Hi, the next thing for the catalogue is a 1:20 radio-controlled rock crawler, an open buggy on four mecanum wheels, so it drives sideways and spins on the spot. On top sits a cannon that blows a mist you can hold your hand in, from plain tap water, 3.5 ml a fill. Wheels and muzzle should light up, and it needs a bit of sound. It's for children from eight, on carpet, wooden floors and dry terraces.

It has to fit the box, so at most 250 mm long, 170 wide and 185 high, and 550 g with battery. I want 3.5 km/h on a hard floor, and a 15 degree ramp for as long as the child likes. It should clear 15 mm between the wheels and keep all four on the floor when one stands on a 15 mm book. They will drive it off a stair step, 180 mm, and it has to survive that. It runs on one 3.7 V lithium pack, taken out for charging in the charger we already sell, which has a BT2.0 plug. Budget 5.5 W on average and 18 minutes a charge. It works with our existing 2.4 GHz transmitter at 30 m. EN 62115 applies: the battery opens only with a tool, and the screw mustn't get lost.

We plan 60,000 a year. It's a cheap toy, so cost matters a lot, but it mustn't look it. You know our trade: we mould our own plastics and buy in motors and electronics. Two limits: our tool room doesn't build unscrewing moulds, and assembly is people at benches with electric screwdrivers, so parts should drop into place and stay there while the next one goes on.

# The design

**What the ramp and the box ask for**

I start with the ramp, because it sizes the drive. At the full 550 g the car weighs 5.4 N. On 15 degrees that is 5.4 × sin 15 = 1.4 N, plus about 0.26 N of rolling drag at an assumed 5%, so 1.66 N at the floor. Shared by four wheels of 34 mm radius, each needs 14 mN m without a time limit.

Mecanum wheels need four separate drives. A size 130 can motor at 3.7 V gives 0.7 mN m rated, 3.7 stalled and 13,000 rpm free. With three gear stages at 0.9 each, the efficiency is 0.73, so the ratio must be at least 14 / (0.7 × 0.73) = 27. At rated load the motor turns about 10,500 rpm, and 3.5 km/h is 273 rpm at the wheel, so the ratio may be 38 at most. Three stages of 10:32 give 32.8. Each wheel then has 0.7 × 32.8 × 0.73 = 17 mN m lasting and 89 stalled. Two stages would need wheels of 57 teeth, over 29 mm across instead of 16.7, and would push the motors 6 mm further out.

**Two motors in one axle**

Motors in the chassis would need four jointed, telescoping shafts. I put them in the axles. End to end, each motor with its terminals takes 28 mm from the middle. Head to tail, one ahead of the shafts and one behind, its face is only 14.6 mm out. The end-to-end layout would add 27 mm to the car's 152 and break the 170 limit, so head to tail it is.

The train folds back on itself. The first compound gear idles on the 2 mm inner end of the half shaft, the second on a pin, and the output gear returns to the half shaft. All axes lie in the parting plane of the housing, so motors, gears and shafts drop into the lower half and stay there while the upper half is screwed on. The gears are acetal, module 0.5. At stall the last mesh carries 89 / 8 = 11 N on 2.5 mm of face, about 30 MPa at the tooth root with a form factor of 0.3, against some 65 at yield.

The half shaft is 3 mm bolt steel, hardened to about 900 MPa yield, in plain seats 25 mm apart. The edge of a step can meet a roller anywhere along its length, so the lever past the outer seat reaches 29 mm. The shaft stays straight up to 900 × 2.65 / 29, about 80 N at one wheel.

**Seven rollers a wheel**

A one-piece wheel would need fourteen slanted holes, each with its own slide. I split the wheel across the axle instead. The roller pins end in ball-shaped caps, and the pockets for these open toward the middle of the wheel, so both halves leave a mould that simply opens. Three screws close them. The halves are clear polycarbonate, so an LED fixed in the end of the axle housing lights the wheel and no current has to cross a turning joint.

Each roller is a soft TPE tyre moulded over a polypropylene core. The core bears on the middle of a 2 mm pin with 28.2 mm between its caps. A cold-drawn steel pin of 500 MPa would stay bent from 4 × 500 × 0.785 / 28.2 = 56 N, less than the shaft stands. Hard-drawn spring wire sees 720 MPa at the shaft's 80 N, against a tensile strength of at least 1,980, and springs back.

Seven rollers leave gaps. Each covers about 36 of its 51 degrees, so the wheel sinks some 0.3 mm between rollers and will rumble on a hard floor. Nine would nearly close the gaps, but a roller is five pieces, so that is 40 more pieces a car. For a cheap toy I accept the rumble.

**Keeping four wheels down**

A rigid chassis stands on three wheels, and a mecanum car with one wheel in the air drives crooked. Independent arms would need four gear housings instead of two. So each axle hangs on one wishbone and two lower links, all turning about one line 16 mm from the car's middle. Ball joints at the axle let it roll as well. Links and struts are nylon, whose eyes can snap over the balls.

The struts have 9 mm of travel, which is 16 mm at the wheels. With one strut in and the other out, the axle rolls about 10 degrees, and over the 118 mm track that is 20 mm between its wheels.

The springs are 0.45 mm stainless wire: 70,000 × 0.45⁴ / (8 × 7.15³ × 7) = 0.14 N/mm. They are fitted 6.6 mm short, so they start at 0.9 N. I estimate the sprung body at 135 g, which isn't enough to move them, and the car rests with its struts fully out. That keeps it from wallowing, but leaves no travel downward.

**Mist on a small budget**

A visible plume takes perhaps 0.2 ml a minute. Boiling that off needs 2,600 J/g × 0.2 / 60 = 8.7 W, more than the whole car may use, and it is hot. A perforated piezo disc makes cold mist from 1.5 W. A sprung felt wick feeds it from a tank behind. The disc sits right behind a short nozzle that widens by 10.5 degrees a side, more than the barrel's 8 degree pitch, so drops run out at the front. The tank's filler neck reaches through the shells, so spills stay outside, and a drain opens at the foot.

**Body, power and leads**

18 minutes at 5.5 W is 1.65 Wh. A 14500 pack of 0.5 Ah holds 1.85 Wh and lies across the belly, low down. Around it I build one ABS tub whose girders run from strut to strut. Nearly all the rest is moulded as well, mostly with 1.3 mm walls, about a degree of draft and tapping screws in plain cored holes, so no mould has to unscrew. The cage is two flat sides with cemented cross members. The side panels are 0.6 mm aluminium, one blank for both sides, since real metal where the hand goes makes the toy look dearer. A raw edge that thin can cut a child, so the blanks must be tumbled until their edges are round, before painting; the model doesn't call for that yet.

Four stalled motors and the rest take about 7.8 A. The battery plug is good for 9 A, and the board limits each motor to 1.8 A, under the 2 A of its plug. A six-core lead runs to each axle, and the cannon's lead plugs into the rear deck, so the roof comes off with the cannon. The aerial is a 31 mm wire, a quarter wave, its outer half held upright in a channel.

**Assembly and service**

Each axle is built with its links and pivot cap as one frame. The tub lies on its back, the frames are set on their pegs and screwed down, and the struts follow. Then come loudspeaker, board, cockpit, cage, panels and the roof with the cannon. The wheels follow, one screw each, like hands on the diagonals. The battery door hooks in at the front and has one captive screw.

**Check against the brief**

- Size: met, 224 × 152 × 162 mm against 250 × 170 × 185.
- Mass: 450 g by estimate against 550; to be weighed.
- Speed: met by calculation, 4.1 km/h at rated motor load and 5.1 free, against 3.5.
- Ramp: met on torque, 17 against 14 mN m a wheel. A lasting climb isn't shown: the board rests a motor after 30 s above 0.6 A, and the closed housings hold heat. Measure both over a full charge; if motors cut out, the ratio must rise toward 38. The 45 degree rollers need a friction of √2 × tan 15 = 0.38; to be tested.
- Floors: 4 × 17 / 34 = 2 N of lasting push; the drag of carpet is to be measured against it.
- Clearance: met against 15 mm, with 20 under the axle housings at rest and 17 with the struts fully in, when the housings tip inward.
- 15 mm book: the travel is there, 20 mm. The lightest wheel's grip is to be tested.
- Stair step: not met by this sum, and my main worry. The front axle lands with about half the car, 2.2 N. Two wheels at 80 N each allow 73 g, which needs 2.5 mm of stopping distance at an even force. A tyre's force climbs from nothing, so it takes about 5 mm, and the tyre is only about 3 mm thick. On stone the half shafts or their plastic seats may give first. The shafts must be thicker and their seats longer, sized by the force measured in drops on stone, which also widens hubs and tubes. The model below doesn't have these shafts and seats yet, and they hold up its release.
- Run time: 20 minutes against 18 at the budgeted 5.5 W, if the pack gives its full 0.5 Ah; that and the real average are to be measured, and a shortfall needs more capacity. Hard driving at 3 A empties the pack in 10.
- Water: just met by calculation, with the car on its wheels; to be measured, and the tank lengthened if it takes less. Inside, the tank has 32 mm × 149 mm² = 4.8 ml. The wick takes up 0.7 of that, and its guides, the lid and the plug 0.4, so 3.7 are free. The barrel's pitch keeps 0.2 ml of air ahead of the filler, which leaves 3.5, and a dry wick soaks up 0.5 more. A tank 5.5 mm shorter would take 3.5 only with a dry wick and the barrel held level.
- Mist: cold by its principle; the plume, and lime from tap water in the disc's holes, are to be tested.
- Lights and sound: met, with an LED at each wheel and at the muzzle, and a 20 mm loudspeaker.
- Charger: the plug fits, as the pack comes out with its BT2.0. Do your charger's voltage and current suit a 0.5 Ah cell?
- Transmitter, radio range and EN 62115: to be tested. The tool-only door with its captive screw is there.
- Moulds: met, none unscrews.
- Bench assembly: met only in part. The drives drop into place, but the roller caps, pinions, output gears, hubs, pivot pins and door insert need a press, the rollers a loading jig, the four struts and the tank an ultrasonic welder, the cage and the cannon's trim cement, the loudspeaker and the muzzle's LED glue, and the leads solder. Can you set up these stations beside the benches, or shall an outside shop do this work on your mouldings?
- Cost: not costed; the 28 rollers are the first place to look.

Other weak spots are mine too. Wheels and axles are about 315 of the 450 g and unsprung, and the struts have no damping; if it hops on a terrace, they need damping grease. The gear housings close on a bare seam, so lint and grit can get in; it needs a tongue and groove, not drawn yet. No fan drives the mist, so it drifts rather than shoots. You asked for a cannon that blows: is this enough, or is a small fan worth its cost, current and room?

design.py (build123d, millimetres) builds the pieces and their assembly, and ends with product, the parts list, where each made piece names the folder of its shop programs. Its other words: bodies: what moves as one, the first standing still; joins: how the copies of a body hold; joints: a tree, each at 0 in the pose drawn; stops: copies that meet at the end of a range; loops: pins that close a linkage; couples: gears, screws, belts and cables; rolls: how it runs on the floor; springs: their two ends; cables: drawn only; order: each copy with the way it comes from, and how far; show: about six seconds of the product at work; along: threaded on before the wire is fixed; yearly: how many are made in a year; spec: the ratings, loads, sizes and flows of such a product; drives: what moves each axis; tools: tool points with their payload. Part 1 of 3:

FILE: design.py
"""Radio-controlled 1:20 rock crawler with four mecanum wheels and a mist cannon.

x points to the car's left, y to its rear, z up. The running gear is the same at both ends, turned half round.
The hand transmitter and the charger are units in cases of their own, and are left out.
"""
import math
from functools import cache

from build123d import *


DRAFT = 1  # degrees, on moulded walls
FINE_DRAFT = 0.6  # on ribs, bosses and bores
WALL = 1.3
SCREW_D, PILOT_D, CLEAR_D, BOSS_D, WELL_D = 2, 1.6, 2.3, 4.2, 4.4  # tapping screws of 2 mm and their holes

# Wheels
WHEELBASE, TRACK, WHEEL_R = 156, 118, 34
ROLLERS, ROLLER_ANGLE, ROLLER_OFFSET, ROLLER_L = 7, 45, 25.8, 27.5
GROOVES, GROOVE_W, GROOVE_R, BAND_W = 8, 1.7, 7.3, 2
CORE_D, CORE_WALL, CORE_L, CORE_BORE = 10.4, 0.9, 27.8, 2.15
ROLLER_PIN_D, ROLLER_PIN_L = 2, 35  # spring wire to EN 10270-1 SH: the roller bears on its middle, and it springs back from a landing
CAP_R, CAP_AT, CAP_FROM, CAP_TO = 3.5, 17.1, 14.1, 19.6  # along the roller, from its middle
CAP_DIMPLE = 0.5  # sinks the gate's vestige
CAP_FLOOR = 18  # of its bore, clear of the longest pin: the press closes both caps to a stop at their ends
LUG_R, LUG_END, LUG_FOOT, POCKET_PLAY = 4.6, 20.8, 8.8, 0.1  # the lugs stay 0.9 inside the rolling circle
STAR_Z, STAR_T = 14.7, 1.3
STAR_TIP, STAR_ROOT = (30.3, 33), (25.8, 44)  # radius and angle from a roller's middle
DRUM_R, RING_R, RING_TOP, DISH_R, DISH_DEPTH = 16.4, 17.6, 17.1, 14.4, 3.4
WHEEL_SCREW_R, WHEEL_SCREW_SPOKES = 12.2, (0, 2, 5)  # uneven, so that the halves close one way only
HEX_AF, HUB_FROM, HUB_COLLAR, SLEEVE_D = 7, 41.3, 1.2, 12.4  # hexagon drive of 7 across flats
WHEEL_TURN = {"front left": -121, "front right": -104, "rear left": -111, "rear right": -111}  # of the lowest roller

# Gear train, in the axle's frame: x along it, y toward the chassis
MODULE, PINION_TEETH, WHEEL_TEETH, PINION_SHIFT, WHEEL_SHIFT, BACKLASH = 0.5, 10, 32, 0.35, -0.3, 0.08
CENTRES = MODULE * (PINION_TEETH + WHEEL_TEETH) / 2 + 0.05
STAGE = WHEEL_TEETH / PINION_TEETH
GEAR_W, PINION_W, GEAR_STEP, GEAR_BORE, GEAR_X = 2.5, 3.2, 3, 2.15, 16.7
MOTOR_X, MOTOR_D, MOTOR_FLATS, MOTOR_L, MOTOR_BOSS, MOTOR_TAB = 14.6, 20.1, 15.1, 25, 6.1, 6.6  # size 130
MOTOR_RPM, MOTOR_RATED, MOTOR_STALL, GEAR_EFFICIENCY = 13000, 0.0007, 0.0037, 0.73
SHAFT_D, STUB_D, SHAFT_FROM, SHAFT_STEP, SHAFT_TO, SHAFT_PLAY, STUB_PLAY = 3, 2, 14, 22.5, 51, 0.2, 0.16
GEAR_HUB_D, GEAR_HUB_L, KNURL_GRIP, PINION_GRIP, PIN_GRIP = 6, 6.2, 0.08, 0.06, 0.03
GEAR_PIN_X, GEAR_PIN_L = 16.9, 10
THRUST_X = GEAR_X + 2 * GEAR_STEP + GEAR_HUB_L

# Axle housing
AXLE_X, AXLE_Y, AXLE_UP, AXLE_DOWN, AXLE_ROUND, AXLE_PITCH = 24, 21.2, 14, 12.5, 8, 6
BULGE_X, BULGE_Y, BULGE_H, BULGE_ROUND = 27, (-16, 18.4), 11.8, 9
TUBE_D, TUBE_BORE, TUBE_END, TUBE_FOOT_R, BULKHEAD_T = 11, 5.6, 41, 9.2, 1.4
POD_Y, POD_R, POD_END, WHEEL_LED_X = 11.5, 5.6, 34.2, 32.1
HUMP_X, HUMP_H = 11, 2
AXLE_SCREWS = [(-5, 0), (5, 0), (-37.9, 6), (37.9, 6)]  # the outer two make both halves of a tube carry the wheel
AXLE_GRIP = 3.6  # of its screws
AXLE_LEAD_X = -13.1  # notch for the leads
LAMP_WAY, LAMP_WAY_W, LAMP_WAY_DEEP = [(23.2, 21.7), (31.1, 13.4)], 1.4, 1.5  # a closed groove in the seam takes the lamp leads round the gear rooms
BAND_X, SHOULDER_PANEL, SIDE_RIBS = 15.4, (13, -18.2, -12), (-9, 0, 9)

# Suspension; places are (y, z) at the rear of the car, and those of the lugs in the axle's frame
PIVOT = (16, 50.55)
LINK_X, STRUT_X, LINK_LUG, STRUT_LUG, ARM_LUG = 26, 28, (26, -4.3), (22.6, 4.2), (23.5, 15.5)
TOWER_X, TOWER, TOWER_THREAD, TOWER_D = 20, (45.6, 77.5), 7.2, 5.8
TOWER_SCREW_D, TOWER_HEAD_D = 2.5, 5.6  # its washer head is wider than the ball, and keeps the strut's eye on
PIVOT_D, PIVOT_PIN_X, PIVOT_PIN_L, PIVOT_THREAD, PIVOT_PLAY, PIVOT_GRIP = 2, 9.8, 18, 5.4, 0.06, 0.015  # ISO 2338
BALL_D, BALL_NECK, SOCKET_PLAY, SOCKET_MOUTH = 4.8, 3.2, 0.1, 4.56  # the eyes snap over pivot balls of 4.8
EYE_R, EYE_T, CHEEK_T = 3.5, 2.4, 2
LINK_H, LINK_TAPER, LINK_SLOT_PITCH, LINK_SLOT_L, LINK_SLOT_W = 5.6, 8, 9.5, 6, 1.8
ARM_X, ARM_T, ARM_GAP, FINGER_H = 13, 3, 2.8, 24.5
ROD_D, ROD_TOP, SEAT_Z, SEAT_D, BARREL_D, BARREL_FROM, BARREL_TO, COLLAR_Z = 3.2, 23.2, 6.8, 8, 6.2, 18.5, 36.2, 34.2
STRUT_TRAVEL, STOP_HEAD_D, STOP_HEAD_H = 9, 4, 1.4
SHEAR_GRIP, SHEAR_L = 0.3, 1.3  # the band on the cap's plug that melts into the barrel, drawn as moulded
SPRING_D, SPRING_WIRE, SPRING_COILS, SPRING_FREE = 7.6, 0.45, 7, 34
SWING, ROLL = 14.6, 10  # degrees

# Chassis
TUB_X, BELLY_Z, RIM_Z, FLOOR_Z, NOSE_X, PLATE_T = 30, 48, 63, 57.6, 13.5, 1.5
TUB_SIDE = [(-42, 63), (-20, BELLY_Z), (18, BELLY_Z), (29.5, 60.5)]
TUB_RIM = [(-42.6, TOWER[1]), (-42, 67.5), (-24, RIM_Z), (29.5, RIM_Z), (42, TOWER[1])]
NOSE_UNDER = [(-59, 70), (-45, 67), (-35, FLOOR_Z), (26.8, FLOOR_Z), (58, 70)]
SILL_BEAD, NOSE_LIP, NOSE_RIB_X = (1.4, 2), 2.4, 9
BAY_X, BAY_Y, BAY_TOP, DOOR_X = 27.2, 9.4, 65.6, 28.3
BATTERY_D, BATTERY_L, BATTERY_Y, BATTERY_PLAY = 15, 53, 1.7, 0.6  # the largest 14500 pack with protection
BATTERY_PLUG = (15, 3.2, 6.2)  # BT2.0
GIRDER_X, BULKHEAD_Y = (10.35, 12.55), (43, 44.4)  # they carry the struts' load to the battery bay
GIRDER = [(-47, TOWER[1]), (-40.9, TOWER[1]), (-40.5, 68.4), (-39, 68.2), (-38, 67, 1.5), (-35.6, 67, 1.5), (-34, 68.3), (-14, 68.3), (-10.2, BAY_TOP + WALL), (10.2, BAY_TOP + WALL), (18.5, 71.3), (29, TOWER[1]), (47, TOWER[1])]  # its top edge
PLATE_Y, PLATE_LUG_H, PLATE_LUG_W, PLATE_PEG_X = (10.3, 21.1), 5, 4.8, 9.6  # the pivot caps
PLATE_SCREWS = [(21.2, PIVOT[0] + way * 3) for way in (-1, 1)]  # one on each side of the pin, close to the link
DOOR_SCREW_Y, INSERT_D, INSERT_L, NOTCH_W, TONGUE_X, KEEPER_T = 13, 3, 4, 9, 13, 0.3  # M2 insert
SWITCH_Y, SWITCH_SIZE, SWITCH_TRAVEL = -14.4, (12.7, 6.9, 8), 4
SPEAKER_AT, SPEAKER_D = (0, -26.3, 61), 20
BOARD_AT, BOARD_SIZE, BOARD_T, BOARD_HOLES = (0, -22, 69.3), (45, 36), 1.6, [(-19.3, 7), (19.3, -15)]
SOCKETS = {"front": (6, -9.5, -14.3, 0), "rear": (6, 8.3, -14.3, 0), "cannon": (4, -19.2, -4.5, 270), "power": (2, 19.2, -6.5, 270), "speaker": (2, 19.2, 3, 270)}  # poles, x, y and turn on the board
SERIES = {name: "EH" if name == "power" else "PH" for name in SOCKETS}
HEADERS = {"PH": (2, 1.95, 4.5, 0.55, 2), "EH": (2.5, 2.5, 3.8, 0.3, 3)}  # JST: pitch, last pin to end, width, pins off the middle, amperes
SUPPLY_AT, SUPPLY_PITCH = (-4.6, 2.6), 4.6  # where the battery's lead is soldered to the board
AERIAL_AT, AERIAL_L, AERIAL_POST = (19.5, 15.4), 31, (9.1, 82)  # a quarter wave at 2.4 GHz; its end stands in the left seat's hollow
RIBBON_AT, RIBBON_HOLE = (7.2, 41.9), (-4.4, 10.2, 37.7, 42.95)  # passes a JST PHR-6, 13.8 x 4.5, nose first
BAY_WINDOW = (-6, 4.8, -7, 62.6)  # from and to along x, its edge in the roof, its sill; passes the battery's plug
COCKPIT_SCREWS = [(7, -52.5), (-7, 51)]

# Cockpit
COCKPIT_X, COCKPIT_FOOT, DASH_Z, FOOTWELL_Z, DECK_Z, DECK_END = 25, 69.2, 85, 73.2, 87, 55.5
SEAT_X = 13.5
SEAT_ROWS = [(72.5, 10.6, 0.5, 21.5), (82, 10.4, 3.8, 20.6), (91, 9.8, 7, 19.8), (95.6, 8, 8.8, 19.2), (96.6, 5.9, 10.1, 18.4), (103, 5.2, 11.4, 17.6), (104.2, 4.2, 12.3, 16.8)]  # z, half width, front, back
DECK_SOCKET_AT, DECK_SOCKET_HOLE, DECK_SOCKET_SEAT = (5, 41.5), (12, 4.8), 5.3  # the cannon's lead plugs in here; the hole passes a JST PHR-4, 9.8 x 4.5
HOOK_X, HOOK_Y = 2.5, (51, 53.2)  # the cannon's foot hooks into the deck

# Cage; places are (y, z)
CAGE_X, BAR_D, BRACE_D, NODE_D, DOWEL_D = 28.5, 2.8, 2.4, 3.6, 1.8
NODE_X, DOWEL_L, DOWEL_PLAY, DOWEL_FLAT = 25.5, 3.5, 0.04, 0.5  # the cross members are cemented in; a flat clocks the hoop
NOSE_ARM_X, NOSE_ARM_W, NOSE_ARM_Z, SADDLE_X = 13.6, 4.3, (84.6, 89.2), (14, 23.6)  # the grille straddles an arm of each side
NOSE_TIP, COWL, ROOF_FRONT, ROOF_REAR, TAIL = (-65, 86.6), (-19.6, 92.6), (-5.8, 109), (50, 109), (68.5, 87.8)
WAIST_FRONT, WAIST_REAR, DOOR_DIP, SILL_FRONT, SILL_REAR = (-20.5, 87), (26.5, 86.6), (-2.4, 75), (-21.8, 64.5), (24.5, 64.5)
CHIN, KNEE, HOOP_X, HOOP_Y, SCREEN_BRACE = (-58.5, 78), (-48.5, 75), 22, 31, (14.3, 3.4)
CAGE_BRACES = [((-44, 86.8), KNEE), (WAIST_REAR, (HOOP_Y, ROOF_REAR[1])), ((47.6, 87.2), (44.3, ROOF_REAR[1]))]
PANEL_X, PANEL_T = 30.4, 0.6
PANEL = [(-34.8, 86.8), (-22.6, 63.4), (25.6, 63.4), (50.2, 82.3), (50.4, 86.4), (24, 86.4), (-2.2, 74.8), (-19.6, 87)]
PANEL_SCREWS_LOW, PANEL_SCREWS_HIGH = [(-18.4, 66.2), (22, 66.2)], [(-25.5, 84.2), (44.6, 83.2)]
ROOF_Z, ROOF_T, ROOF_X, ROOF_Y, ROOF_PANEL = 110.8, 1.3, 30, (-7.6, 54.5), 0.9
ROOF_SCREWS = [(23, -1.5), (23, 47.5)]
BONNET_Z, BONNET_SCREW, BONNET_TOP = 87.4, (21.5, -65), 92.4
BONNET = [(-20, -74.5), (20, -74.5), (31.4, -69.5), (31.8, -22.8), (-31.8, -22.8), (-31.4, -69.5)]
SCOOP = [(-13.4, -61), (13.4, -61), (14.8, -27.5), (-14.8, -27.5)]
GRILLE_X, GRILLE_Y, GRILLE_Z, GRILLE_BACK = 22.5, -73, (79.6, 87.2), NOSE_TIP[0] - NOSE_ARM_W / 2
BULL_FOOT, BULL_TOP, BULL_HORN_X, BULL_D, BULL_WEB = (15.5, -74.4, 81.1), (9, -81.8, 91.6), 20.6, 2.6, (-74.9, 88.2)
LAMP_Y, LAMP_Z, LAMP_PITCH, LAMP_SIZE, LAMP_SCREW_X = 2.8, 120.8, 13.8, (8.2, 6, 5.4), 6.9

# Cannon; the head's places are (u, v): u back from the muzzle along its axis, v up from the axis
MUZZLE_AT, CANNON_PITCH, MUZZLE_D, MUZZLE_RIBS = (31.3, 142.7), 8, 21.5, 20
HEAD_X, HEAD_V, HEAD_L, HEAD_ROUND, SNOUT, HOOD_V = 15.8, 15, 48, 9, 13.2, 16
PEDESTAL_X, PEDESTAL_FACET, PLINTH = 11.8, 3, (2.4, 2.8)
PEDESTAL = [(40.5, 132.5), (37.6, ROOF_Z + ROOF_T + ROOF_PANEL), (56.5, ROOF_Z + ROOF_T + ROOF_PANEL), (56.5, 85), (76, 85), (76.5, 114), (70.5, 120), (68.2, 129.5)]
SHELL_SCREWS = [(45.3, 121.8), (68, 108), (63.5, 96), (75.7, 144.5)]  # (y, z), from the right side
CANNON_FOOT_SCREW, CANNON_LEAD_Z, DRAIN_Y = (6, 49.8), 91.5, 72.5
RAIL = [(37.5, 115.4), (68.5, 114.4), (72.6, 110.5), (73.6, 99)]
RAIL_X, RAIL_PEGS, PIPE_D, PIPE_U, PIPE_PEG_V = PEDESTAL_X + 1.25, [(60, 114.7), (73.3, 102.5)], 2.8, (28, 36.5), -7.2
FIN_ROWS = [(0, 5, 12.4, 37), (1.5, 4.9, 12.9, 34.5), (3.6, 4.5, 14, 28), (4.8, 3.9, 15, 23.6), (5.3, 3.2, 16, 21.6)]  # height, half width, front, back
NOZZLE_TIP, NOZZLE_THROAT, NOZZLE_FLARE, WEEP_V = -4.2, 4.4, 10.5, -5.7  # the bore opens wider than the plume, and than the barrel's pitch, so that drops run out
FLANGE_U, FLANGE_T, FLANGE_HALF, EAR_T = 4.35, 1.5, 11.5, 1.1  # the muzzle is screwed to the tank's flange, and clamps the atomiser
TANK_X, TANK_V, TANK_END, FILLER_U, FILLER_D, NECK_D = 7, (-5.5, 11.4), 38, 24, 5, 7.4
PIEZO_D, PIEZO_RING_D, PIEZO_RING_T, RETAINER_SCREW, WICK_D, WICK_END = 16, 19.4, 2.9, 9.1, 6, 30
WICK_SPRING_D, WICK_SPRING_WIRE = 4.8, 0.3
DIRECTOR_H, DIRECTOR_AT = 0.35, 0.85  # the ridge on the lid that melts into the tank's rim, and its place in from the tank's outline
CANNON_LED = (-9.2, -5, 8.6)  # x, -v and u of its seat: behind the flange and outside the seal, it shines along the muzzle's rim

SIDE, FRONT = Plane.YZ, Plane.XZ  # sketch planes: (y, z) rising along x, and (x, z) rising toward the nose
HEAD = Location((0, *MUZZLE_AT), (-CANNON_PITCH, 0, 0))  # its y is u, its z is v
HEAD_SIDE, HEAD_FACE = Plane(HEAD * SIDE.location), Plane((0, 0, 0), x_dir=(1, 0, 0), z_dir=(0, 1, 0))  # (u, v) rising along x; (x, -v) rising along u
CUT, BOTH = Mode.SUBTRACT, (-1, 1)
LINK_EYE, STRUT_EYE, ARM_EYE = ((WHEELBASE / 2 - lug.Y, WHEEL_R + lug.Z) for lug in (Vector(0, *p).rotate(Axis.X, -AXLE_PITCH) for p in (LINK_LUG, STRUT_LUG, ARM_LUG)))
CLEVIS_GAP, SOCKET_LIP = BALL_D, math.sqrt((BALL_D + SOCKET_PLAY)**2 - SOCKET_MOUTH**2) / 2
STRUT_L = math.dist((STRUT_X, *STRUT_EYE), (TOWER_X, *TOWER))
LINK_L, ARM_L = math.dist(PIVOT, LINK_EYE), math.dist(PIVOT, ARM_EYE)
LUG_AT = CAP_AT * math.sin(math.radians(ROLLER_ANGLE))


# ---------------------------------------------------------------- sketches and features

def tan(degrees):
    return math.tan(math.radians(degrees))


def polar(radius, degrees):
    return radius * math.cos(math.radians(degrees)), radius * math.sin(math.radians(degrees))


def rect(x0, x1, y0, y1):
    return [(x0, y0), (x1, y0), (x1, y1), (x0, y1)]


def hexagon(flats):
    return [polar(flats / math.sqrt(3), 60 * k) for k in range(6)]


def sketch(points, inset=0, r=0, z=0):
    """A closed outline through (x, y) or (x, y, corner radius), set in by inset, at the height z."""
    spots, corners = [Vector(p[0], p[1], z) for p in points], []
    turn = math.copysign(1, sum(a.X * b.Y - b.X * a.Y for a, b in zip(spots, spots[1:] + spots[:1])))
    for k, p in enumerate(spots):
        a, b = (spots[k - 1] - p).normalized(), (spots[(k + 1) % len(spots)] - p).normalized()
        half, middle, way = math.acos(max(a.dot(b), -1)) / 2, (a + b).normalized(), math.copysign(1, b.cross(a).Z * turn)
        radius = points[k][2] if len(points[k]) > 2 else r
        radius = radius and max(radius - inset * way, 0.05)
        p += middle * (inset * way / math.sin(half))
        corners.append((p + a * (radius / math.tan(half)), p + middle * (radius / math.sin(half) - radius), p + b * (radius / math.tan(half)), radius))
    edges = []
    for (start, crown, end, radius), after in zip(corners, corners[1:] + corners[:1]):
        if radius:
            edges.append(Edge.make_three_point_arc(start, crown, end))
        edges.append(Edge.make_line(end, after[0]))
    return Wire(edges)


def lofted(sketches, on=Plane.XY):
    return Solid.make_loft([on * s for s in sketches], ruled=True)


def slab(points, z0, z1, draft=DRAFT, r=0, inset=0, on=Plane.XY):
    """An outline extruded from z0 to z1, narrowing by the draft."""
    if not draft:
        return Solid.extrude(Face(on * sketch(points, inset, r, z0)), on.z_dir * (z1 - z0))
    return lofted([sketch(points, inset, r, z0), sketch(points, inset + abs(z1 - z0) * tan(draft), r, z1)], on)


def block(x0, x1, y0, y1, z0, z1):
    return Solid.make_box(abs(x1 - x0), abs(y1 - y0), abs(z1 - z0), Plane((min(x0, x1), min(y0, y1), min(z0, z1))))


def peg(x, y, d, z0, z1, draft=FINE_DRAFT, on=Plane.XY):
    """A round boss or hole, d across at z0, narrowing by the draft toward z1."""
    high = abs(z1 - z0)
    foot = Plane(on.from_local_coords((x, y, z0)), x_dir=on.x_dir, z_dir=on.z_dir * math.copysign(1, z1 - z0))
    return Solid.make_cone(d / 2, d / 2 - high * tan(draft), high, foot) if draft else Solid.make_cylinder(d / 2, high, foot)


def pilot(x, y, z0, z1, on=Plane.XY):
    """A cored hole for a tapping screw, its mouth at z0."""
    return peg(x, y, PILOT_D + abs(z1 - z0) * tan(FINE_DRAFT), z0, z1, FINE_DRAFT, on)


def spun(profile, at=(0, 0), on=Plane.XY):
    """A profile of (radius, height) revolved about the plane's normal."""
    return on * Solid.revolve(Face(Plane.XZ * sketch(profile)), 360, Axis.Z).translate((*at, 0))


def bar(a, b, d):
    a, b = Vector(a), Vector(b)
    return Solid.make_cylinder(d / 2, (b - a).length, Plane(a, z_dir=b - a))


def knuckle(at, d):
    return Solid.make_sphere(d / 2, Plane(at, z_dir=(1, 2, 3)))


def tubing(points, d):
    """Round bars from point to point, with a knuckle at each."""
    return [bar(a, b, d) for a, b in zip(points, points[1:])] + [knuckle(p, d + 0.1) for p in dict.fromkeys(points)]


def vault(x0, x1, y0, y1, high, big, small, inset=0):
    """A drafted half barrel on z = 0: rounded by big along x and by small at its ends."""
    body = slab(rect(x0, x1, y0, y1), 0, high - inset, inset=inset)
    body = body.fillet(big - inset, body.edges().filter_by(Axis.X).group_by(Axis.Z)[-1])
    ends = [e for e in body.edges() if e.center().Z > 0.01 and e.bounding_box().size.X < 1]
    return body.fillet(small - inset, ends) if small > inset else body


def merged(solids):
    return solids[0].fuse(*solids[1:])


def pivot_bore(y, z, face, way, thread=PIVOT_THREAD, d=SCREW_D, reach=60):
    """The holes for a pivot screw that comes along x from the side way; its ball seats at x = face."""
    deep, core, clear = thread + 1.4, PILOT_D / SCREW_D * d / 2, d / 2 + 0.1
    taper = deep * tan(FINE_DRAFT) / 2
    profile = [(0, -deep), (core - taper, -deep), (core + taper, -0.3), (clear, 0), (clear, reach), (0, reach)]
    return spun(profile, on=Plane((face, y, z), x_dir=(0, -1, 0), z_dir=(way, 0, 0)))


def bore_with_lead_in(x, y, d, mouth, end, lead=0.3, on=Plane.XY):
    way = math.copysign(1, end - mouth)
    return spun([(0, mouth - way), (d / 2 + lead, mouth - way), (d / 2 + lead, mouth), (d / 2, mouth + way * lead), (d / 2, end), (0, end)], (x, y), on)


def dowel(x, y, d, foot, tip, on=Plane.XY):
    return spun([(0, foot), (d / 2, foot), (d / 2, tip - math.copysign(0.3, tip - foot)), (d / 2 - 0.3, tip), (0, tip)], (x, y), on)


def eye(on):
    return spun([(0, -EYE_T / 2), (EYE_R - 0.4, -EYE_T / 2), (EYE_R, -EYE_T / 4), (EYE_R, EYE_T / 4), (EYE_R - 0.4, EYE_T / 2), (0, EYE_T / 2)], on=on)


def half_socket(on, way, reach=2):
    """One side of the seat for a pivot ball, with the lead-in of its mouth."""
    r, mouth, lip = (BALL_D + SOCKET_PLAY) / 2, SOCKET_MOUTH / 2, SOCKET_LIP
    rim = [(mouth, 0, way * lip), (mouth + 0.2, 0, way * EYE_T / 2), (mouth + 0.2, 0, way * reach), (0, 0, way * reach), (0, 0, 0), (r, 0, 0)]
    seat = Edge.make_three_point_arc(rim[-1], (math.sqrt(r**2 - lip**2 / 4), 0, way * lip / 2), rim[0])
    return on * Solid.revolve(Face(Wire([seat, *[Edge.make_line(a, b) for a, b in zip(rim, rim[1:])]])), 360, Axis.Z)


# ---------------------------------------------------------------- wheels; z along the axle, outward

def roller_place(k, hand):
    return Rot(0, 0, 360 / ROLLERS * k) * Location((ROLLER_OFFSET, 0, 0), (-hand * ROLLER_ANGLE, 0, 0))


def star_outline(hand):
    return [polar(radius, hand * (angle + 360 / ROLLERS * k)) for k in range(ROLLERS) for radius, angle in (STAR_TIP, STAR_ROOT)]


def round_wheel(solid):
    return [solid.rotate(Axis.Z, 360 / ROLLERS * k) for k in range(ROLLERS)]


def wheel_screw_places(flip=1):
    return [polar(WHEEL_SCREW_R, flip * 360 / ROLLERS * k) for k in WHEEL_SCREW_SPOKES]


def dome(radius, foot, at):
    """A half ball at the height of the roller caps, on a skirt that ends at z = 0 with the radius foot."""
    top, crown, side = (0, 0, LUG_AT + radius), (radius * 0.6, 0, LUG_AT + radius * 0.8), (radius, 0, LUG_AT)
    rim = Wire([Edge.make_three_point_arc(top, crown, side), Edge.make_line(side, (foot, 0, 0)), Edge.make_line((foot, 0, 0), (0, 0, 0)), Edge.make_line((0, 0, 0), top)])
    return Solid.revolve(Face(rim), 360, Axis.Z).rotate(Axis.Z, 200).translate((*at, 0))


def cap_pocket(hand):
    """The seat of one roller cap; it opens toward the middle of the wheel."""
    radius = CAP_R + POCKET_PLAY
    return dome(radius, radius + LUG_AT * tan(DRAFT), (ROLLER_OFFSET, hand * LUG_AT)) & roller_place(0, hand) * block(-20, 20, -20, 20, 0, CAP_TO + POCKET_PLAY)


@cache
def wheel_rim(hand):
    """What both halves of a wheel share: drum, dish, star and seven lugs."""
    at, top, floor = (ROLLER_OFFSET, hand * LUG_AT), STAR_Z + STAR_T, STAR_Z + STAR_T - DISH_DEPTH
    star = star_outline(hand)
    root = peg(*at, 2 * LUG_R + 0.7, STAR_Z + 0.5, LUG_FOOT - 0.2, DRAFT) & slab(star, 0, top, 0)
    web = slab(rect(8, ROLLER_OFFSET - 3, at[1] - 0.6, at[1] + 0.6), STAR_Z + 0.5, LUG_AT - 1, FINE_DRAFT) - peg(0, 0, 2 * DRUM_R - 1, 0, top, 0)
    lug = (dome(LUG_R, LUG_R - LUG_AT * tan(DRAFT), at) & block(0, 40, -40, 40, LUG_FOOT, 40)) & roller_place(0, hand) * block(-20, 20, -20, 20, CAP_FROM + 0.1, LUG_END)
    root &= roller_place(0, hand) * block(-20, 20, -20, 20, CAP_FROM + 0.05, 40)
    with BuildPart() as rim:
        add(slab(star, STAR_Z, top, 0))
        add(peg(0, 0, 2 * DISH_R + 2, 0, top + 1, 0), mode=CUT)
        add(spun([(DRUM_R - 1.1, 0), (DRUM_R, 0), (DRUM_R + 0.3, STAR_Z + 0.3), (RING_R + 0.7, STAR_Z + 0.3), (RING_R + 0.7, RING_TOP, 0.3), (RING_R - 0.7, RING_TOP, 0.3), (RING_R - 0.7, top - 0.2),
                  (DISH_R + 1.2, top - 0.2), (DISH_R + 1.2, RING_TOP - 0.3, 0.4), (DISH_R, RING_TOP - 0.3, 0.4), (DISH_R, top - 0.4), (4, floor), (0, floor), (0, floor - STAR_T), (4.2, floor - STAR_T), (DRUM_R - 1.4, STAR_Z - 0.3)]))
        for radius, angle in (STAR_ROOT, (STAR_ROOT[0] - 0.2, 10)):  # ribs from the ring to the teeth
            add(round_wheel(block(RING_R, radius - 0.4, -0.55, 0.55, top - 0.3, top + 0.6).rotate(Axis.Z, hand * angle)))
        add(round_wheel(merged([lug, root, web])))
        add(round_wheel(cap_pocket(hand)), mode=CUT)
    return rim.part


def wheel_outer(hand):
    top = STAR_Z + STAR_T
    with BuildPart() as half:
        add(wheel_rim(hand))
        add(round_wheel(slab([(3.5, top - DISH_DEPTH - 0.5), (DISH_R + 0.3, top - 0.9), (DISH_R + 0.3, top + 0.4), (3.5, top - DISH_DEPTH + 1.1)], -0.8, 0.8, 0, on=FRONT)))  # spokes
        add(round_wheel(slab([(6.2, -1.2), (12.6, -2.9), (12.6, 2.9), (6.2, 1.2)], 8, top + 1, 0, 0.8).rotate(Axis.Z, 180 / ROLLERS)), mode=CUT)  # windows
        add(spun([(0, 0), (3.3, 0), (3.6, top - DISH_DEPTH - 0.6), (3.9, top - DISH_DEPTH - 0.6), (3.9, top - 1.8, 0.5), (0, top - 1.8)]))
        add([peg(x, y, BOSS_D + 0.3, STAR_Z - 0.5, -1.2) for x, y in wheel_screw_places()])
        add([slab(rect(WHEEL_SCREW_R, DRUM_R - 0.4, -1.3, 1.3), STAR_Z - 0.1, 0.2, FINE_DRAFT).rotate(Axis.Z, 360 / ROLLERS * k) for k in WHEEL_SCREW_SPOKES])
        add([peg(0, 0, WELL_D + 0.3, top, 1.5), peg(0, 0, CLEAR_D, 2, -1, 0)], mode=CUT)
        add([pilot(x, y, -1.2, 5) for x, y in wheel_screw_places()], mode=CUT)
    return half.part


def wheel_inner(hand):
    top, sleeve_top, places = STAR_Z + STAR_T, TRACK / 2 - HUB_FROM - HUB_COLLAR - 0.2, wheel_screw_places(-1)
    with BuildPart() as half:
        add(wheel_rim(hand))
        add(spun([(0, 0), (SLEEVE_D / 2 - 0.9, 0), (SLEEVE_D / 2 - 0.6, top - DISH_DEPTH), (SLEEVE_D / 2, top - DISH_DEPTH), (SLEEVE_D / 2 - 0.1, sleeve_top, 0.5), (0, sleeve_top)]))
        under_dish = [(0, -1), (20, -1), (20, STAR_Z), (DRUM_R - 1.4, STAR_Z + 0.2), (4, top - DISH_DEPTH - 0.7), (0, top - DISH_DEPTH - 0.7)]
        add([peg(x, y, WELL_D + 2.7, STAR_Z - 0.1, 0) & peg(0, 0, 2 * DRUM_R - 0.6, -1, top, 0) & spun(under_dish) for x, y in places])
        add(slab(hexagon(HEX_AF + 0.15), sleeve_top, -1, FINE_DRAFT), mode=CUT)
        add(spun([(0, sleeve_top - 1.6), (HEX_AF / 2 - 0.4, sleeve_top - 1.6), (HEX_AF / 2 + 1.3, sleeve_top + 0.1), (0, sleeve_top + 0.1)]), mode=CUT)  # lead-in
        for x, y in places:
            add([peg(x, y, WELL_D + 0.2, top + 2, 2.6), peg(x, y, CLEAR_D, 3, 0, 0), peg(x, y, BOSS_D + 0.15, -1, 1.2, 0)], mode=CUT)
    return half.part


def make_wheel_outer_a():
    return wheel_outer(1)


def make_wheel_outer_b():
    return wheel_outer(-1)


def make_wheel_inner_a():
    return wheel_inner(1)


def make_wheel_inner_b():
    return wheel_inner(-1)


def core_skin():
    half, r = CORE_L / 2, CORE_D / 2
    return [(r - 0.2, -half), (r, -0.8), (r + 0.5, -0.6), (r + 0.5, 0.6), (r, 0.8), (r - 0.2, half)]


def make_roller_core():  # hollow from both ends, with a bead that keys the tyre
    half, r, hub = CORE_L / 2, CORE_D / 2 - 0.2 - CORE_WALL, CORE_BORE / 2 + CORE_WALL
    hollow = [(r, half), (r - 0.15, 0.6), (hub + 0.15, 0.6), (hub, half)]
    with BuildPart() as core:
        with BuildSketch(Plane.XZ):
            Polygon(*core_skin(), *hollow, (CORE_BORE / 2 + 0.13, half), (CORE_BORE / 2, 0), (CORE_BORE / 2 + 0.13, -half), *[(x, -z) for x, z in hollow[::-1]], align=None)
        revolve(axis=Axis.Z)
    return core.part


def make_roller_tyre():  # its barrel keeps the wheel's outline round
    half = ROLLER_L / 2
    end = math.sqrt(WHEEL_R**2 - half**2 / 2) - ROLLER_OFFSET - 0.16
    with BuildPart() as tyre:
        with BuildSketch(Plane.XZ) as section:
            with BuildLine():
                ThreePointArc((end, -half), (WHEEL_R - ROLLER_OFFSET, 0), (end, half))
                Polyline((end, half), (0, half), (0, -half), (end, -half))
            make_face()
            fillet(section.vertices().group_by(Axis.X)[-1], 0.7)
        revolve(axis=Axis.Z)
        add(spun([(0, -CORE_L / 2), *core_skin(), (0, CORE_L / 2)]), mode=CUT)
        for way in BOTH:
            with PolarLocations(0, GROOVES, start_angle=180 / GROOVES):
                add(slab([(GROOVE_R, -GROOVE_W / 2 + 0.3), (9, -GROOVE_W / 2 - 0.4), (9, GROOVE_W / 2 + 0.4), (GROOVE_R, GROOVE_W / 2 - 0.3)], way * BAND_W / 2, way * half, 0), mode=CUT)
    return tyre.part


def make_roller_cap():
    with BuildPart() as cap:
        with BuildSketch(Plane.XZ):
            Circle(CAP_R)
            Polygon(*rect(0, CAP_R + 1, CAP_FROM - CAP_AT, CAP_TO - CAP_AT), align=None, mode=Mode.INTERSECT)
        revolve(axis=Axis.Z)
        mouth, bore = CAP_FROM - CAP_AT, (ROLLER_PIN_D - PIN_GRIP) / 2  # pressed on the pin
        add(spun([(0, mouth), (bore + 0.3, mouth), (bore, mouth + 0.3), (bore, CAP_FLOOR - CAP_AT), (0, CAP_FLOOR - CAP_AT)]), mode=CUT)
        add(peg(0, 0, 2.2, CAP_TO - CAP_AT, CAP_TO - CAP_AT - CAP_DIMPLE, 25), mode=CUT)
    return cap.part


def make_drive_hub():
    long, bore, deep = TRACK / 2 - HUB_FROM, (SHAFT_D - KNURL_GRIP) / 2, SHAFT_TO - HUB_FROM
    with BuildPart() as hub:
        add(slab(hexagon(HEX_AF), HUB_COLLAR, long, FINE_DRAFT))
        chamfer(hub.edges().group_by(Axis.Z)[-1], 0.4)
        Cylinder(TUBE_D / 2, HUB_COLLAR, align=(Align.CENTER, Align.CENTER, Align.MIN))
        add(spun([(0, 0), (bore + 0.3, 0), (bore, 0.3), (bore, deep), (0, deep)]), mode=CUT)
        add(pilot(0, 0, long, long - 5.8), mode=CUT)
    return hub.part


# ---------------------------------------------------------------- gear train; z along the axle, outward

def gear_sketch(teeth, shift, turn=0):
    """Involute teeth of 20 degrees; the middle of the first lies at the angle turn."""
    pitch, alpha = MODULE * teeth / 2, math.radians(20)
    base, root, tip = pitch * math.cos(alpha), pitch - MODULE * (1.25 - shift), pitch + MODULE * (1 + min(shift, 0.25))
    involute = lambda radius: math.tan(a := math.acos(min(base / radius, 1))) - a
    thick = (MODULE * (math.pi / 2 + 2 * shift * math.tan(alpha)) - BACKLASH / 2) / (2 * pitch) + involute(pitch)
    low = max(base, root)
    radii, edges = [low, low + (tip - low) * 0.4, tip], []
    for k in range(teeth):
        spot = lambda radius, way, step=0: polar(radius, turn + 360 / teeth * (k + step) + way * math.degrees(thick - involute(radius)))
        edges += [Edge.make_line(spot(root, -1), spot(low, -1))] if low > root else []
        edges += [Edge.make_three_point_arc(*[spot(r, -1) for r in radii]), Edge.make_line(spot(tip, -1), spot(tip, 1)), Edge.make_three_point_arc(*[spot(r, 1) for r in radii[::-1]])]
        edges += [Edge.make_line(spot(low, 1), spot(root, 1))] if low > root else []
        edges.append(Edge.make_line(spot(root, 1), spot(root, -1, 1)))
    return Face(Wire(edges))


def press_bore(d, long):
    return spun([(0, 0), (d / 2 + 0.3, 0), (d / 2, 0.3), (d / 2, long - 0.3), (d / 2 + 0.3, long), (0, long)])


def make_motor_pinion():
    with BuildPart() as pinion:
        extrude(gear_sketch(PINION_TEETH, PINION_SHIFT, 180 / PINION_TEETH), PINION_W + 1, dir=(0, 0, 1))
        add(press_bore(STUB_D - PINION_GRIP, PINION_W + 1), mode=CUT)
    return pinion.part


def make_compound_gear():
    with BuildPart() as gear:
        extrude(gear_sketch(WHEEL_TEETH, WHEEL_SHIFT), GEAR_W, dir=(0, 0, 1))
        extrude(gear_sketch(PINION_TEETH, PINION_SHIFT, 180 / PINION_TEETH), GEAR_W + PINION_W, dir=(0, 0, 1))
        add(peg(0, 0, 4, 0, -0.3, 0))
        add(spun([(3.4, 0), (6, 0), (5.8, 1), (3.6, 1)]), mode=CUT)
        Cylinder(GEAR_BORE / 2, 20, mode=CUT)
    return gear.part


def make_output_gear():
    with BuildPart() as gear:
        extrude(gear_sketch(WHEEL_TEETH, WHEEL_SHIFT), GEAR_W, dir=(0, 0, 1))
        add(peg(0, 0, GEAR_HUB_D, GEAR_W, GEAR_HUB_L))
        add(spun([(3.4, 0), (6, 0), (5.8, 1), (3.6, 1)]), mode=CUT)
        add(press_bore(SHAFT_D - KNURL_GRIP, GEAR_HUB_L), mode=CUT)
    return gear.part


def half_shaft_profile():
    step, long = SHAFT_STEP - SHAFT_FROM, SHAFT_TO - SHAFT_FROM
    return [(0, 0), (STUB_D / 2 - 0.2, 0), (STUB_D / 2, 0.3), (STUB_D / 2, step), (SHAFT_D / 2, step + 0.9), (SHAFT_D / 2, long - 0.4), (SHAFT_D / 2 - 0.3, long), (0, long)]


def make_half_shaft():  # knurled under the gear and the hub
    with BuildPart() as shaft:
        with BuildSketch(Plane.XZ):
            Polygon(*half_shaft_profile(), align=None)
        revolve(axis=Axis.Z)
    return shaft.part


# ---------------------------------------------------------------- axle housing; parted at the shafts, y toward the chassis

def both_ends(solid):
    return [solid, solid.mirror(Plane.YZ)]


def both_trains(solid):
    return [solid, solid.rotate(Axis.Z, 180)]


def axle_hump(inset=0, side=0):
    crest = [(-14, 9), (-14, AXLE_UP - 0.6), (-3, AXLE_UP + HUMP_H, 14), (13, AXLE_UP + HUMP_H, 6), (AXLE_Y - 0.5, 8.4), (AXLE_Y - 3, 5)]
    return slab(crest, -HUMP_X + side, HUMP_X - side, 0, inset=inset, on=SIDE)


def axle_body(up, wall=0):
    """The motor room and the bulges over the last gears; with a wall, the room inside."""
    return [vault(-AXLE_X, AXLE_X, -AXLE_Y, AXLE_Y, AXLE_UP if up else AXLE_DOWN, AXLE_ROUND, 3, wall), vault(-BULGE_X, BULGE_X, *BULGE_Y, BULGE_H, BULGE_ROUND, 2, wall)]


def axle_rooms(up):
    """What the core forms in one half, before its ribs: gear room, tubes, lamp pods, and the seats and notches in their walls"""
    seat, pod = (SHAFT_D + SHAFT_PLAY) / 2, POD_R - WALL - 0.2
    tube = spun([(0, BULGE_X - 2), (GEAR_HUB_D / 2 + 0.3, BULGE_X - 2), (GEAR_HUB_D / 2 + 0.3, THRUST_X + 0.6), (TUBE_BORE / 2, THRUST_X + 0.6), (TUBE_BORE / 2, TUBE_END - 1.9), (seat, TUBE_END - 1.8), (seat, TUBE_END + 0.3), (0, TUBE_END + 0.3)], on=SIDE)
    lamp = spun([(0, BULGE_X + 0.8), (1, BULGE_X + 0.8), (pod, BULGE_X + 0.9), (pod, WHEEL_LED_X - 1.3), (1.7, WHEEL_LED_X - 1.2), (1.7, WHEEL_LED_X - 0.05), (2, WHEEL_LED_X - 0.05), (2, WHEEL_LED_X + 1.05), (1.53, WHEEL_LED_X + 1.05),
                 (1.53, POD_END + 0.3), (0, POD_END + 0.3)], (POD_Y, 0), SIDE)
    rooms = [*axle_body(up, WALL), *both_ends(tube), *both_ends(lamp)]
    rooms += both_trains(peg(-CENTRES, 0, STUB_D + 0.02, BULGE_X - 2, GEAR_PIN_X + GEAR_PIN_L + 0.1, 0, SIDE))
    if not up:
        r, (held, free) = BOSS_D / 2 - 0.04, AXLE_SCREWS[2:]  # a round socket and a long one
        return rooms + [peg(*held, 2 * r, -1, 1.1, 0), slab(rect(-r - 0.2, r + 0.2, -r, r), -1, 1.1, 0, r - 0.02).translate((*free, 0))]
    rooms += [pilot(x, y, -1, 5.8) for x, y in AXLE_SCREWS[2:]]
    rooms.append(slab(rect(-CLEVIS_GAP / 2 - PIVOT_THREAD + 1.1, -CLEVIS_GAP / 2 - 1.3, AXLE_Y + 0.2, ARM_LUG[0] + 2), -1, ARM_LUG[1] - 2.4, FINE_DRAFT))  # in the wishbone's thick cheek
    return rooms + [slab(rect(AXLE_LEAD_X - 1.35, AXLE_LEAD_X + 1.35, AXLE_Y - 2, AXLE_Y + 2.7), -1, 4.3, 4), axle_hump(WALL, WALL)]


def lamp_way(out, z0, z1):
    """What lies within the lamp leads' way from pod to pod, and so far out from it."""
    return slab(LAMP_WAY + [(-x, y) for x, y in LAMP_WAY[::-1]], z0, z1, 0, inset=-out) & block(1.8 - WHEEL_LED_X, WHEEL_LED_X - 1.8, POD_Y + 3, 40, z0, z1)


def axle_lug(up):
    """The upper half carries the struts, the lower the links."""
    return (STRUT_X, *STRUT_LUG) if up else (LINK_X, LINK_LUG[0], -LINK_LUG[1])


def axle_bores(up):
    x, y, z = axle_lug(up)
    return [pivot_bore(y, z, way * (x - CLEVIS_GAP / 2), way) for way in BOTH] + [pivot_bore(*ARM_LUG, -CLEVIS_GAP / 2, 1)] * up


def axle_inside(up):
    """The hollow of one half, with the bulkheads, cradles and seats of two motors that lie head to tail"""
    high = (AXLE_UP + HUMP_H if up else AXLE_DOWN) - 1
    rib = lambda x0, x1, y0, y1, foot=high, tip=0: slab(rect(x0, x1, y0, y1), foot, tip, FINE_DRAFT)
    ribs = [rib(MOTOR_X - 0.08, MOTOR_X + BULKHEAD_T + 0.2, -AXLE_Y, AXLE_Y),
            rib(MOTOR_X + 0.5, GEAR_X + GEAR_STEP - 0.5, -CENTRES - 1.9, -CENTRES + 1.9),  # spacer of the second gear
            rib(MOTOR_X - MOTOR_L - 1.3, MOTOR_X - MOTOR_L + 0.05, CENTRES + 5.8, AXLE_Y),  # stop behind the motor
            rib(THRUST_X + 0.15, THRUST_X + 1.5, -4.4, 4.4, 5)]
    for x in (-3, 9):  # cradles round the can and on its flat
        ribs += [rib(x - 0.6, x + 0.6, CENTRES - 3.6, CENTRES + 3.6, tip=8.5) - peg(CENTRES, 0, MOTOR_D + 0.04, -20, 20, 0, SIDE), rib(x - 0.7, x + 0.7, CENTRES + MOTOR_FLATS / 2 - 0.08, AXLE_Y)]
    seats = [peg(CENTRES, 0, MOTOR_BOSS + 0.1, MOTOR_X - 1, MOTOR_X + 2, 0, SIDE), peg(0, 0, STUB_D + STUB_PLAY, MOTOR_X - 1, MOTOR_X + 2, 0, SIDE), peg(0, 0, SHAFT_D + 0.6, BULGE_X, BULGE_X + 5, 0, SIDE),
             peg(-CENTRES, 0, STUB_D + 0.02, GEAR_PIN_X - 0.1, BULGE_X - 3, 0, SIDE)]
    with BuildPart() as inside:
        add(axle_rooms(up))
        add([s for r in ribs for s in both_trains(r)], mode=CUT)
        add([peg(x, y, 5.75 if not up else BOSS_D + 0.3, 0, high, -FINE_DRAFT) for x, y in AXLE_SCREWS[:2]], mode=CUT)
        add([s for seat in seats for s in both_trains(seat)])
        if up:
            add([pilot(x, y, -1, 7) for x, y in AXLE_SCREWS[:2]])
        else:  # the groove for the lamp leads, and their way into it
            add(lamp_way(LAMP_WAY_W / 2, -1, LAMP_WAY_DEEP) - lamp_way(-LAMP_WAY_W / 2, -2, 3))
            add(block(AXLE_LEAD_X - 2.2, AXLE_LEAD_X + 1, LAMP_WAY[0][1], AXLE_Y + 2.5, -1, 0.8))
    return inside.part


def axle_face(up):
    """The relief on the outer face: a raised eight-sided frame round upright ribs, two bands, a panel on the shoulder, and two moulded bolt heads."""
    high, tall, rib = (AXLE_UP, 11, 6.6) if up else (AXLE_DOWN, 7.6, 4.8)
    frame = [(-13.6, -4), (13.6, -4), (13.6, tall - 6), (7.6, tall), (-7.6, tall), (-13.6, tall - 6)]
    ring = slab(frame, 14, 30, 0, 1.5, on=FRONT) - slab(frame, 13, 31, 0, 1.5, 1.2, FRONT)
    ribs = [block(x - 0.75, x + 0.75, -30, -14, -1, rib - 1.8 * (abs(x) > 7)) for x in (-8.4, -5.6, -2.8, 0, 2.8, 5.6, 8.4)]
    wide, front, back = SHOULDER_PANEL
    ribs += both_ends(block(BAND_X - 0.7, BAND_X + 0.7, -30, front + 0.6, -1, high)) + [slab(rect(-wide, wide, front, back), high - 4, high + 1, 0, 1.5)] * up
    skin = vault(-AXLE_X, AXLE_X, -AXLE_Y, AXLE_Y, high, AXLE_ROUND, 3, -0.6)
    bolt = [(0, AXLE_Y - 1), (2.3, AXLE_Y - 1), (2.3, AXLE_Y + 0.6), (1.5, AXLE_Y + 0.6), (1.4, AXLE_Y + 0.1), (0.8, AXLE_Y + 0.1), (0.7, AXLE_Y + 0.5), (0, AXLE_Y + 0.5)]
    return [s & skin for s in (ring, *ribs)] + [spun(bolt, (x, 0), FRONT) for x in (-19.4, 19.4)]


def cheek(x0, x1, back, y, z):
    """One cheek of a clevis round the pin at (y, z)."""
    return slab([(back, 0), (y + 3.4, 0), (y + 3.2, z + 2.55, 2.4), (back + 1, z + 2.55, 1.5)], -40, 40, 0, on=SIDE) & slab(rect(x0, x1, 0, 40), 0, 20, FINE_DRAFT)


def clevis_mouth(x, y, z):
    """The lead-in for a ball that comes from above."""
    half = [(CLEVIS_GAP / 2 - 0.07, z + 1.6), (CLEVIS_GAP / 2 + 0.7, z + 2.7)]
    return slab([(x + a, b) for a, b in half] + [(x - a, b) for a, b in half[::-1]], -y - 4, -y + 2.2, 0, on=FRONT)


def axle_half(up):
    """One half, built upward from the parting."""
    x, y, z = axle_lug(up)
    inner, outer, thread = x - CLEVIS_GAP / 2, x + CLEVIS_GAP / 2, PIVOT_THREAD + 0.2
    with BuildPart() as half:
        add(axle_body(up))
        add(both_ends(spun([(0, BULGE_X - 1), (TUBE_FOOT_R, BULGE_X - 1), (TUBE_D / 2, BULGE_X + 3, 5), (TUBE_D / 2, TUBE_END - 0.1, 0.8), (0, TUBE_END)], on=SIDE)))
        add(peg(-CENTRES, 0, STUB_D + 2.4, BULGE_X - 1, BULGE_X + 1.1, 0, SIDE))  # closes the seat of a gear pin, as the lamp pod does at the other end
        add(both_ends(spun([(0, BULGE_X - 1), (POD_R, BULGE_X - 1), (POD_R, POD_END - 0.3, 1.2), (0, POD_END)], (POD_Y, 0), SIDE)))
        add(axle_face(up))
        split(bisect_by=Plane.XY)
        add(both_ends(cheek(inner - CHEEK_T, inner, AXLE_Y - 5.4, y, z)) + both_ends(cheek(outer, outer + CHEEK_T, AXLE_Y - 5.4, y, z)))
        boss = slab([(y - 2.2, 0), (y + 2.2, 0), (y + 2.1, z + 2.1, 2), (y - 2.1, z + 2.1, 2)], 0, inner, 0, on=SIDE)
        add(both_ends(boss & slab(rect(inner - thread, inner - 1, 0, 40), 0, 20, FINE_DRAFT)))
        add(both_ends(slab(rect(BULGE_X - 2, outer + 1, AXLE_Y - 5.3, AXLE_Y - 3.7), 0, z + 2.2, FINE_DRAFT)))
        add([peg(x, y, 5.8, 0, 6.6 if up else AXLE_GRIP) for x, y in AXLE_SCREWS[2:]])
        add(lamp_way(LAMP_WAY_W / 2 + 1.1, 0, 1.1 if up else LAMP_WAY_DEEP + 1.1))
        if up:
            add([axle_hump(), *[cheek(x0, x1, AXLE_Y - 2, *ARM_LUG) for x0, x1 in ((-CLEVIS_GAP / 2 - thread, -CLEVIS_GAP / 2), (CLEVIS_GAP / 2, CLEVIS_GAP / 2 + CHEEK_T))]])
            add([peg(x, y, BOSS_D - 0.2, 0, -1, 0) for x, y in AXLE_SCREWS[2:]])  # spigots that set the halves to each other
            add([slab(rect(x - 0.8, x + 0.8, -10, 3), 10, 20, 0, 0.7) - axle_hump(0.35, -1) for x in (-7.2, -3.6, 0, 3.6, 7.2)], mode=CUT)  # louvres
        else:
            add(both_ends(block(inner - thread + 0.1, inner - 1.1, AXLE_Y, y - 1.8, 0, LAMP_WAY_DEEP + 1)))
            add([slab([(AXLE_Y - 4, 1), (AXLE_Y + 1.7, 1), (AXLE_Y + 1.2, 8, 2), (AXLE_Y - 4, 11)], -30, 30, 0, on=SIDE) & slab(rect(x - 0.8, x + 0.8, 0, 40), 0, 20, FINE_DRAFT) for x in SIDE_RIBS])
        add(axle_inside(up), mode=CUT)
        add(axle_bores(up) + both_ends(clevis_mouth(*axle_lug(up))) + [clevis_mouth(0, *ARM_LUG)] * up, mode=CUT)
        if not up:
            add([peg(x, y, CLEAR_D, -1, AXLE_GRIP + 0.1, 0) for x, y in AXLE_SCREWS] + [peg(x, y, 4.2, AXLE_DOWN + 1, AXLE_GRIP) for x, y in AXLE_SCREWS], mode=CUT)
            mirror(about=Plane.XY, mode=Mode.REPLACE)
    return half.part


def make_axle_upper():
    return axle_half(True)


def make_axle_lower():
    return axle_half(False)

# ---------------------------------------------------------------- links and struts

def make_lower_link():
    ends = [Plane((x, 0, 0)) for x in (0, LINK_L)]
    with BuildPart() as link:
        with BuildSketch(Plane.XY.offset(-EYE_T / 2)):
            edge = [(0, 1.8), (LINK_TAPER, LINK_H / 2), (LINK_L - LINK_TAPER, LINK_H / 2), (LINK_L, 1.8)]
            Polygon(*[(x, -y) for x, y in edge], *edge[::-1], align=None)
            with Locations((LINK_L / 2, 0)), GridLocations(LINK_SLOT_PITCH, 0, 3, 1):
                SlotOverall(LINK_SLOT_L, LINK_SLOT_W, mode=CUT)
        extrude(amount=EYE_T)
        add([eye(end) for end in ends])
        add([half_socket(end, way) for end in ends for way in BOTH], mode=CUT)
    return link.part


def wishbone_eyes():
    return [Plane((x, y, 0), x_dir=(0, 1, 0), z_dir=(1, 0, 0)) for x, y in ((-ARM_X, 0), (ARM_X, 0), (0, ARM_L))]


def socket_windows(on, way, start=0, reach=2):
    """Two opposite sectors where one side of a ball seat has no lip: a slide reaches through them to form the other side's."""
    tie = [(0, 0.3), (-4, 3.6), (-4, -3.6), (0, -0.3), (4, -3.6), (4, 3.6)]
    return slab([p[::way] for p in tie], way * start, way * reach, 0, on=on) & peg(0, 0, BALL_D + SOCKET_PLAY + 0.04, -50, 50, 0, on)


def make_wishbone():  # y from the pivot to the axle; its finger runs in a slot of the chassis
    t, neck = EYE_T / 2, ARM_L - 6
    half = [(t, ARM_L), (t, neck), (ARM_X + t, 8), (ARM_X + t, 0), (ARM_X - t, 0), (ARM_X - t, 5.6), (ARM_X - t - 1.8, 9)]
    with BuildPart() as arm:
        add(slab(half + [(0, neck - 7)] + [(-x, y) for x, y in half[::-1]], -ARM_T / 2, ARM_T / 2, 0))
        add(block(-8, 8, 13, 15.4, -ARM_T / 2, ARM_T / 2))
        add(slab(rect(-t, t, ARM_L - 3.4, ARM_L + 0.6), 0, FINGER_H, FINE_DRAFT, 0.5))
        blend = [(ARM_L - 3, 0), (ARM_L - 3, 11), (ARM_L - 4, 2.4, 4), (ARM_L - 10, 1.2), (ARM_L - 10, 0)]
        add(across(blend, t) & slab(rect(0.1 - t, t - 0.1, 0, ARM_L), 0, FINGER_H, FINE_DRAFT))
        *pivots, tip = wishbone_eyes()
        add([eye(on) for on in wishbone_eyes()])
        add([peg(0, 0, PIVOT_D + 0.2, -2, 2, 0, on) for on in pivots] + [half_socket(tip, way) for way in BOTH], mode=CUT)
        add([socket_windows(tip, way) for way in BOTH], mode=CUT)
    return arm.part


def strut_eye(shank):
    """An eye at the origin with its bore along x, on a flat shank that reaches z = shank."""
    return merged([eye(SIDE), block(-EYE_T / 2, EYE_T / 2, -1.7, 1.7, 0, shank)]).cut(*[half_socket(SIDE, way) for way in BOTH])


def make_strut_rod():  # z from the lower eye to the upper
    with BuildPart() as rod:
        add(spun([(0, SEAT_Z - 1.2), (SEAT_D / 2, SEAT_Z - 1.1), (SEAT_D / 2, SEAT_Z), (3.2, SEAT_Z), (3, SEAT_Z + 2.1), (ROD_D / 2, SEAT_Z + 2.2), (ROD_D / 2, ROD_TOP), (0, ROD_TOP)]))
        add(strut_eye(SEAT_Z - 0.6))
        add(peg(0, 0, 1.35, ROD_TOP, ROD_TOP - 6.2, 0), mode=CUT)
    return rod.part


def make_strut_barrel():
    r, guide, bore = BARREL_D / 2, ROD_D / 2 + 0.1, STOP_HEAD_D / 2 + 0.08
    with BuildPart() as barrel:
        with BuildSketch(Plane.XZ):
            Polygon((guide + 0.3, BARREL_FROM), (r - 0.4, BARREL_FROM), (r - 0.1, BARREL_FROM + 0.4), (r + 0.1, COLLAR_Z), (SEAT_D / 2 + 0.1, COLLAR_Z), (SEAT_D / 2 + 0.1, COLLAR_Z + 1.2), (r + 0.4, COLLAR_Z + 1.3),
                    (r + 0.3, BARREL_TO), (bore + 0.4, BARREL_TO), (bore + 0.12, BARREL_TO - 0.3), (bore, ROD_TOP), (guide, ROD_TOP), (guide, BARREL_FROM + 0.3), align=None)
        revolve(axis=Axis.Z)
    return barrel.part


def make_strut_cap():  # its plug is the bump stop, and is welded into the barrel by an ultrasonic shear joint
    top, stop, r = BARREL_TO - STRUT_L, ROD_TOP + STOP_HEAD_H + STRUT_TRAVEL - STRUT_L, STOP_HEAD_D / 2 + 0.2
    with BuildPart() as cap:
        add(spun([(0, stop), (r - 0.3, stop), (r - 0.05, stop + 0.3), (r - 0.05, top - SHEAR_L), (r + SHEAR_GRIP / 2, top - SHEAR_L + 0.2), (r + SHEAR_GRIP / 2, top), (BARREL_D / 2 + 0.3, top), (BARREL_D / 2 + 0.2, top + 1.1, 0.5), (0, top + 1.3)]))
        add(strut_eye(top + 0.6))
    return cap.part


def make_strut_spring():
    with BuildPart() as spring:
        with BuildSketch():
            Circle(SPRING_D / 2)
            Circle(SPRING_D / 2 - SPRING_WIRE, mode=CUT)
        extrude(amount=COLLAR_Z - SEAT_Z)
    return spring.part


# ---------------------------------------------------------------- chassis, in the car's frame

def across(points, half, inset=0, r=0):
    """A side outline (y, z) extruded to both sides."""
    return slab(points, -half, half, 0, r, inset, SIDE)


def tapered(points, half, widest, way=1, inset=0, r=0):
    """The same with drafted sides: half wide at the height widest, narrowing upward (way 1) or downward (-1)."""
    ends = [(half - inset - way * rise * tan(DRAFT), widest + rise) for rise in (-40, 40)]
    return across(points, half + 2, inset, r) & slab(ends + [(-x, z) for x, z in ends[::-1]], -100, 100, 0, on=FRONT)


def four(x, y):
    return [(a * x, b * y) for a in BOTH for b in BOTH]


def tub_outlines(over=0):
    """Side outlines of the tub, its nose and its tail; over lifts their open tops."""
    lift = lambda points: [(y, z + over) for y, z in points]
    (nose_y, _), (tail_y, _) = NOSE_UNDER[0], NOSE_UNDER[-1]
    main = [TUB_SIDE[0], *(TUB_SIDE[1:3] if not over else NOSE_UNDER[2:4]), TUB_SIDE[3], *lift([(29.6, RIM_Z), TUB_RIM[2], (-42.1, TUB_RIM[1][1])])]
    nose = [*NOSE_UNDER[:3], (-30, FLOOR_Z), *lift([(-30, RIM_Z), *TUB_RIM[1::-1], (nose_y - 0.2, TOWER[1])])]
    tail = [(22, FLOOR_Z), *NOSE_UNDER[3:], *lift([(tail_y + 0.2, TOWER[1]), *TUB_RIM[:2:-1], (22, RIM_Z)])]
    return main, nose, tail


def tub_rooms(wall=WALL):
    return [tapered(points, half, widest, -1, wall) for points, half, widest in zip(tub_outlines(12), (TUB_X, NOSE_X, NOSE_X), (RIM_Z, TOWER[1], TOWER[1]))]


def tub_bores():
    bores = [pivot_bore(end * TOWER[0], TOWER[1], way * (TOWER_X - BALL_D / 2), way, TOWER_THREAD, TOWER_SCREW_D) for way in BOTH for end in BOTH]
    return bores + [peg(y, z, PILOT_D, way * 22.6, way * 60, 0, SIDE) for y, z in PANEL_SCREWS_LOW for way in BOTH]


def bay_window():
    x0, x1, edge, sill = BAY_WINDOW
    return slab(rect(x0, x1, -BAY_Y - 2, edge), sill, BAY_TOP + 2, -3, 0.5)


def plate_screws():
    return [place for screw in PLATE_SCREWS for place in four(*screw)]
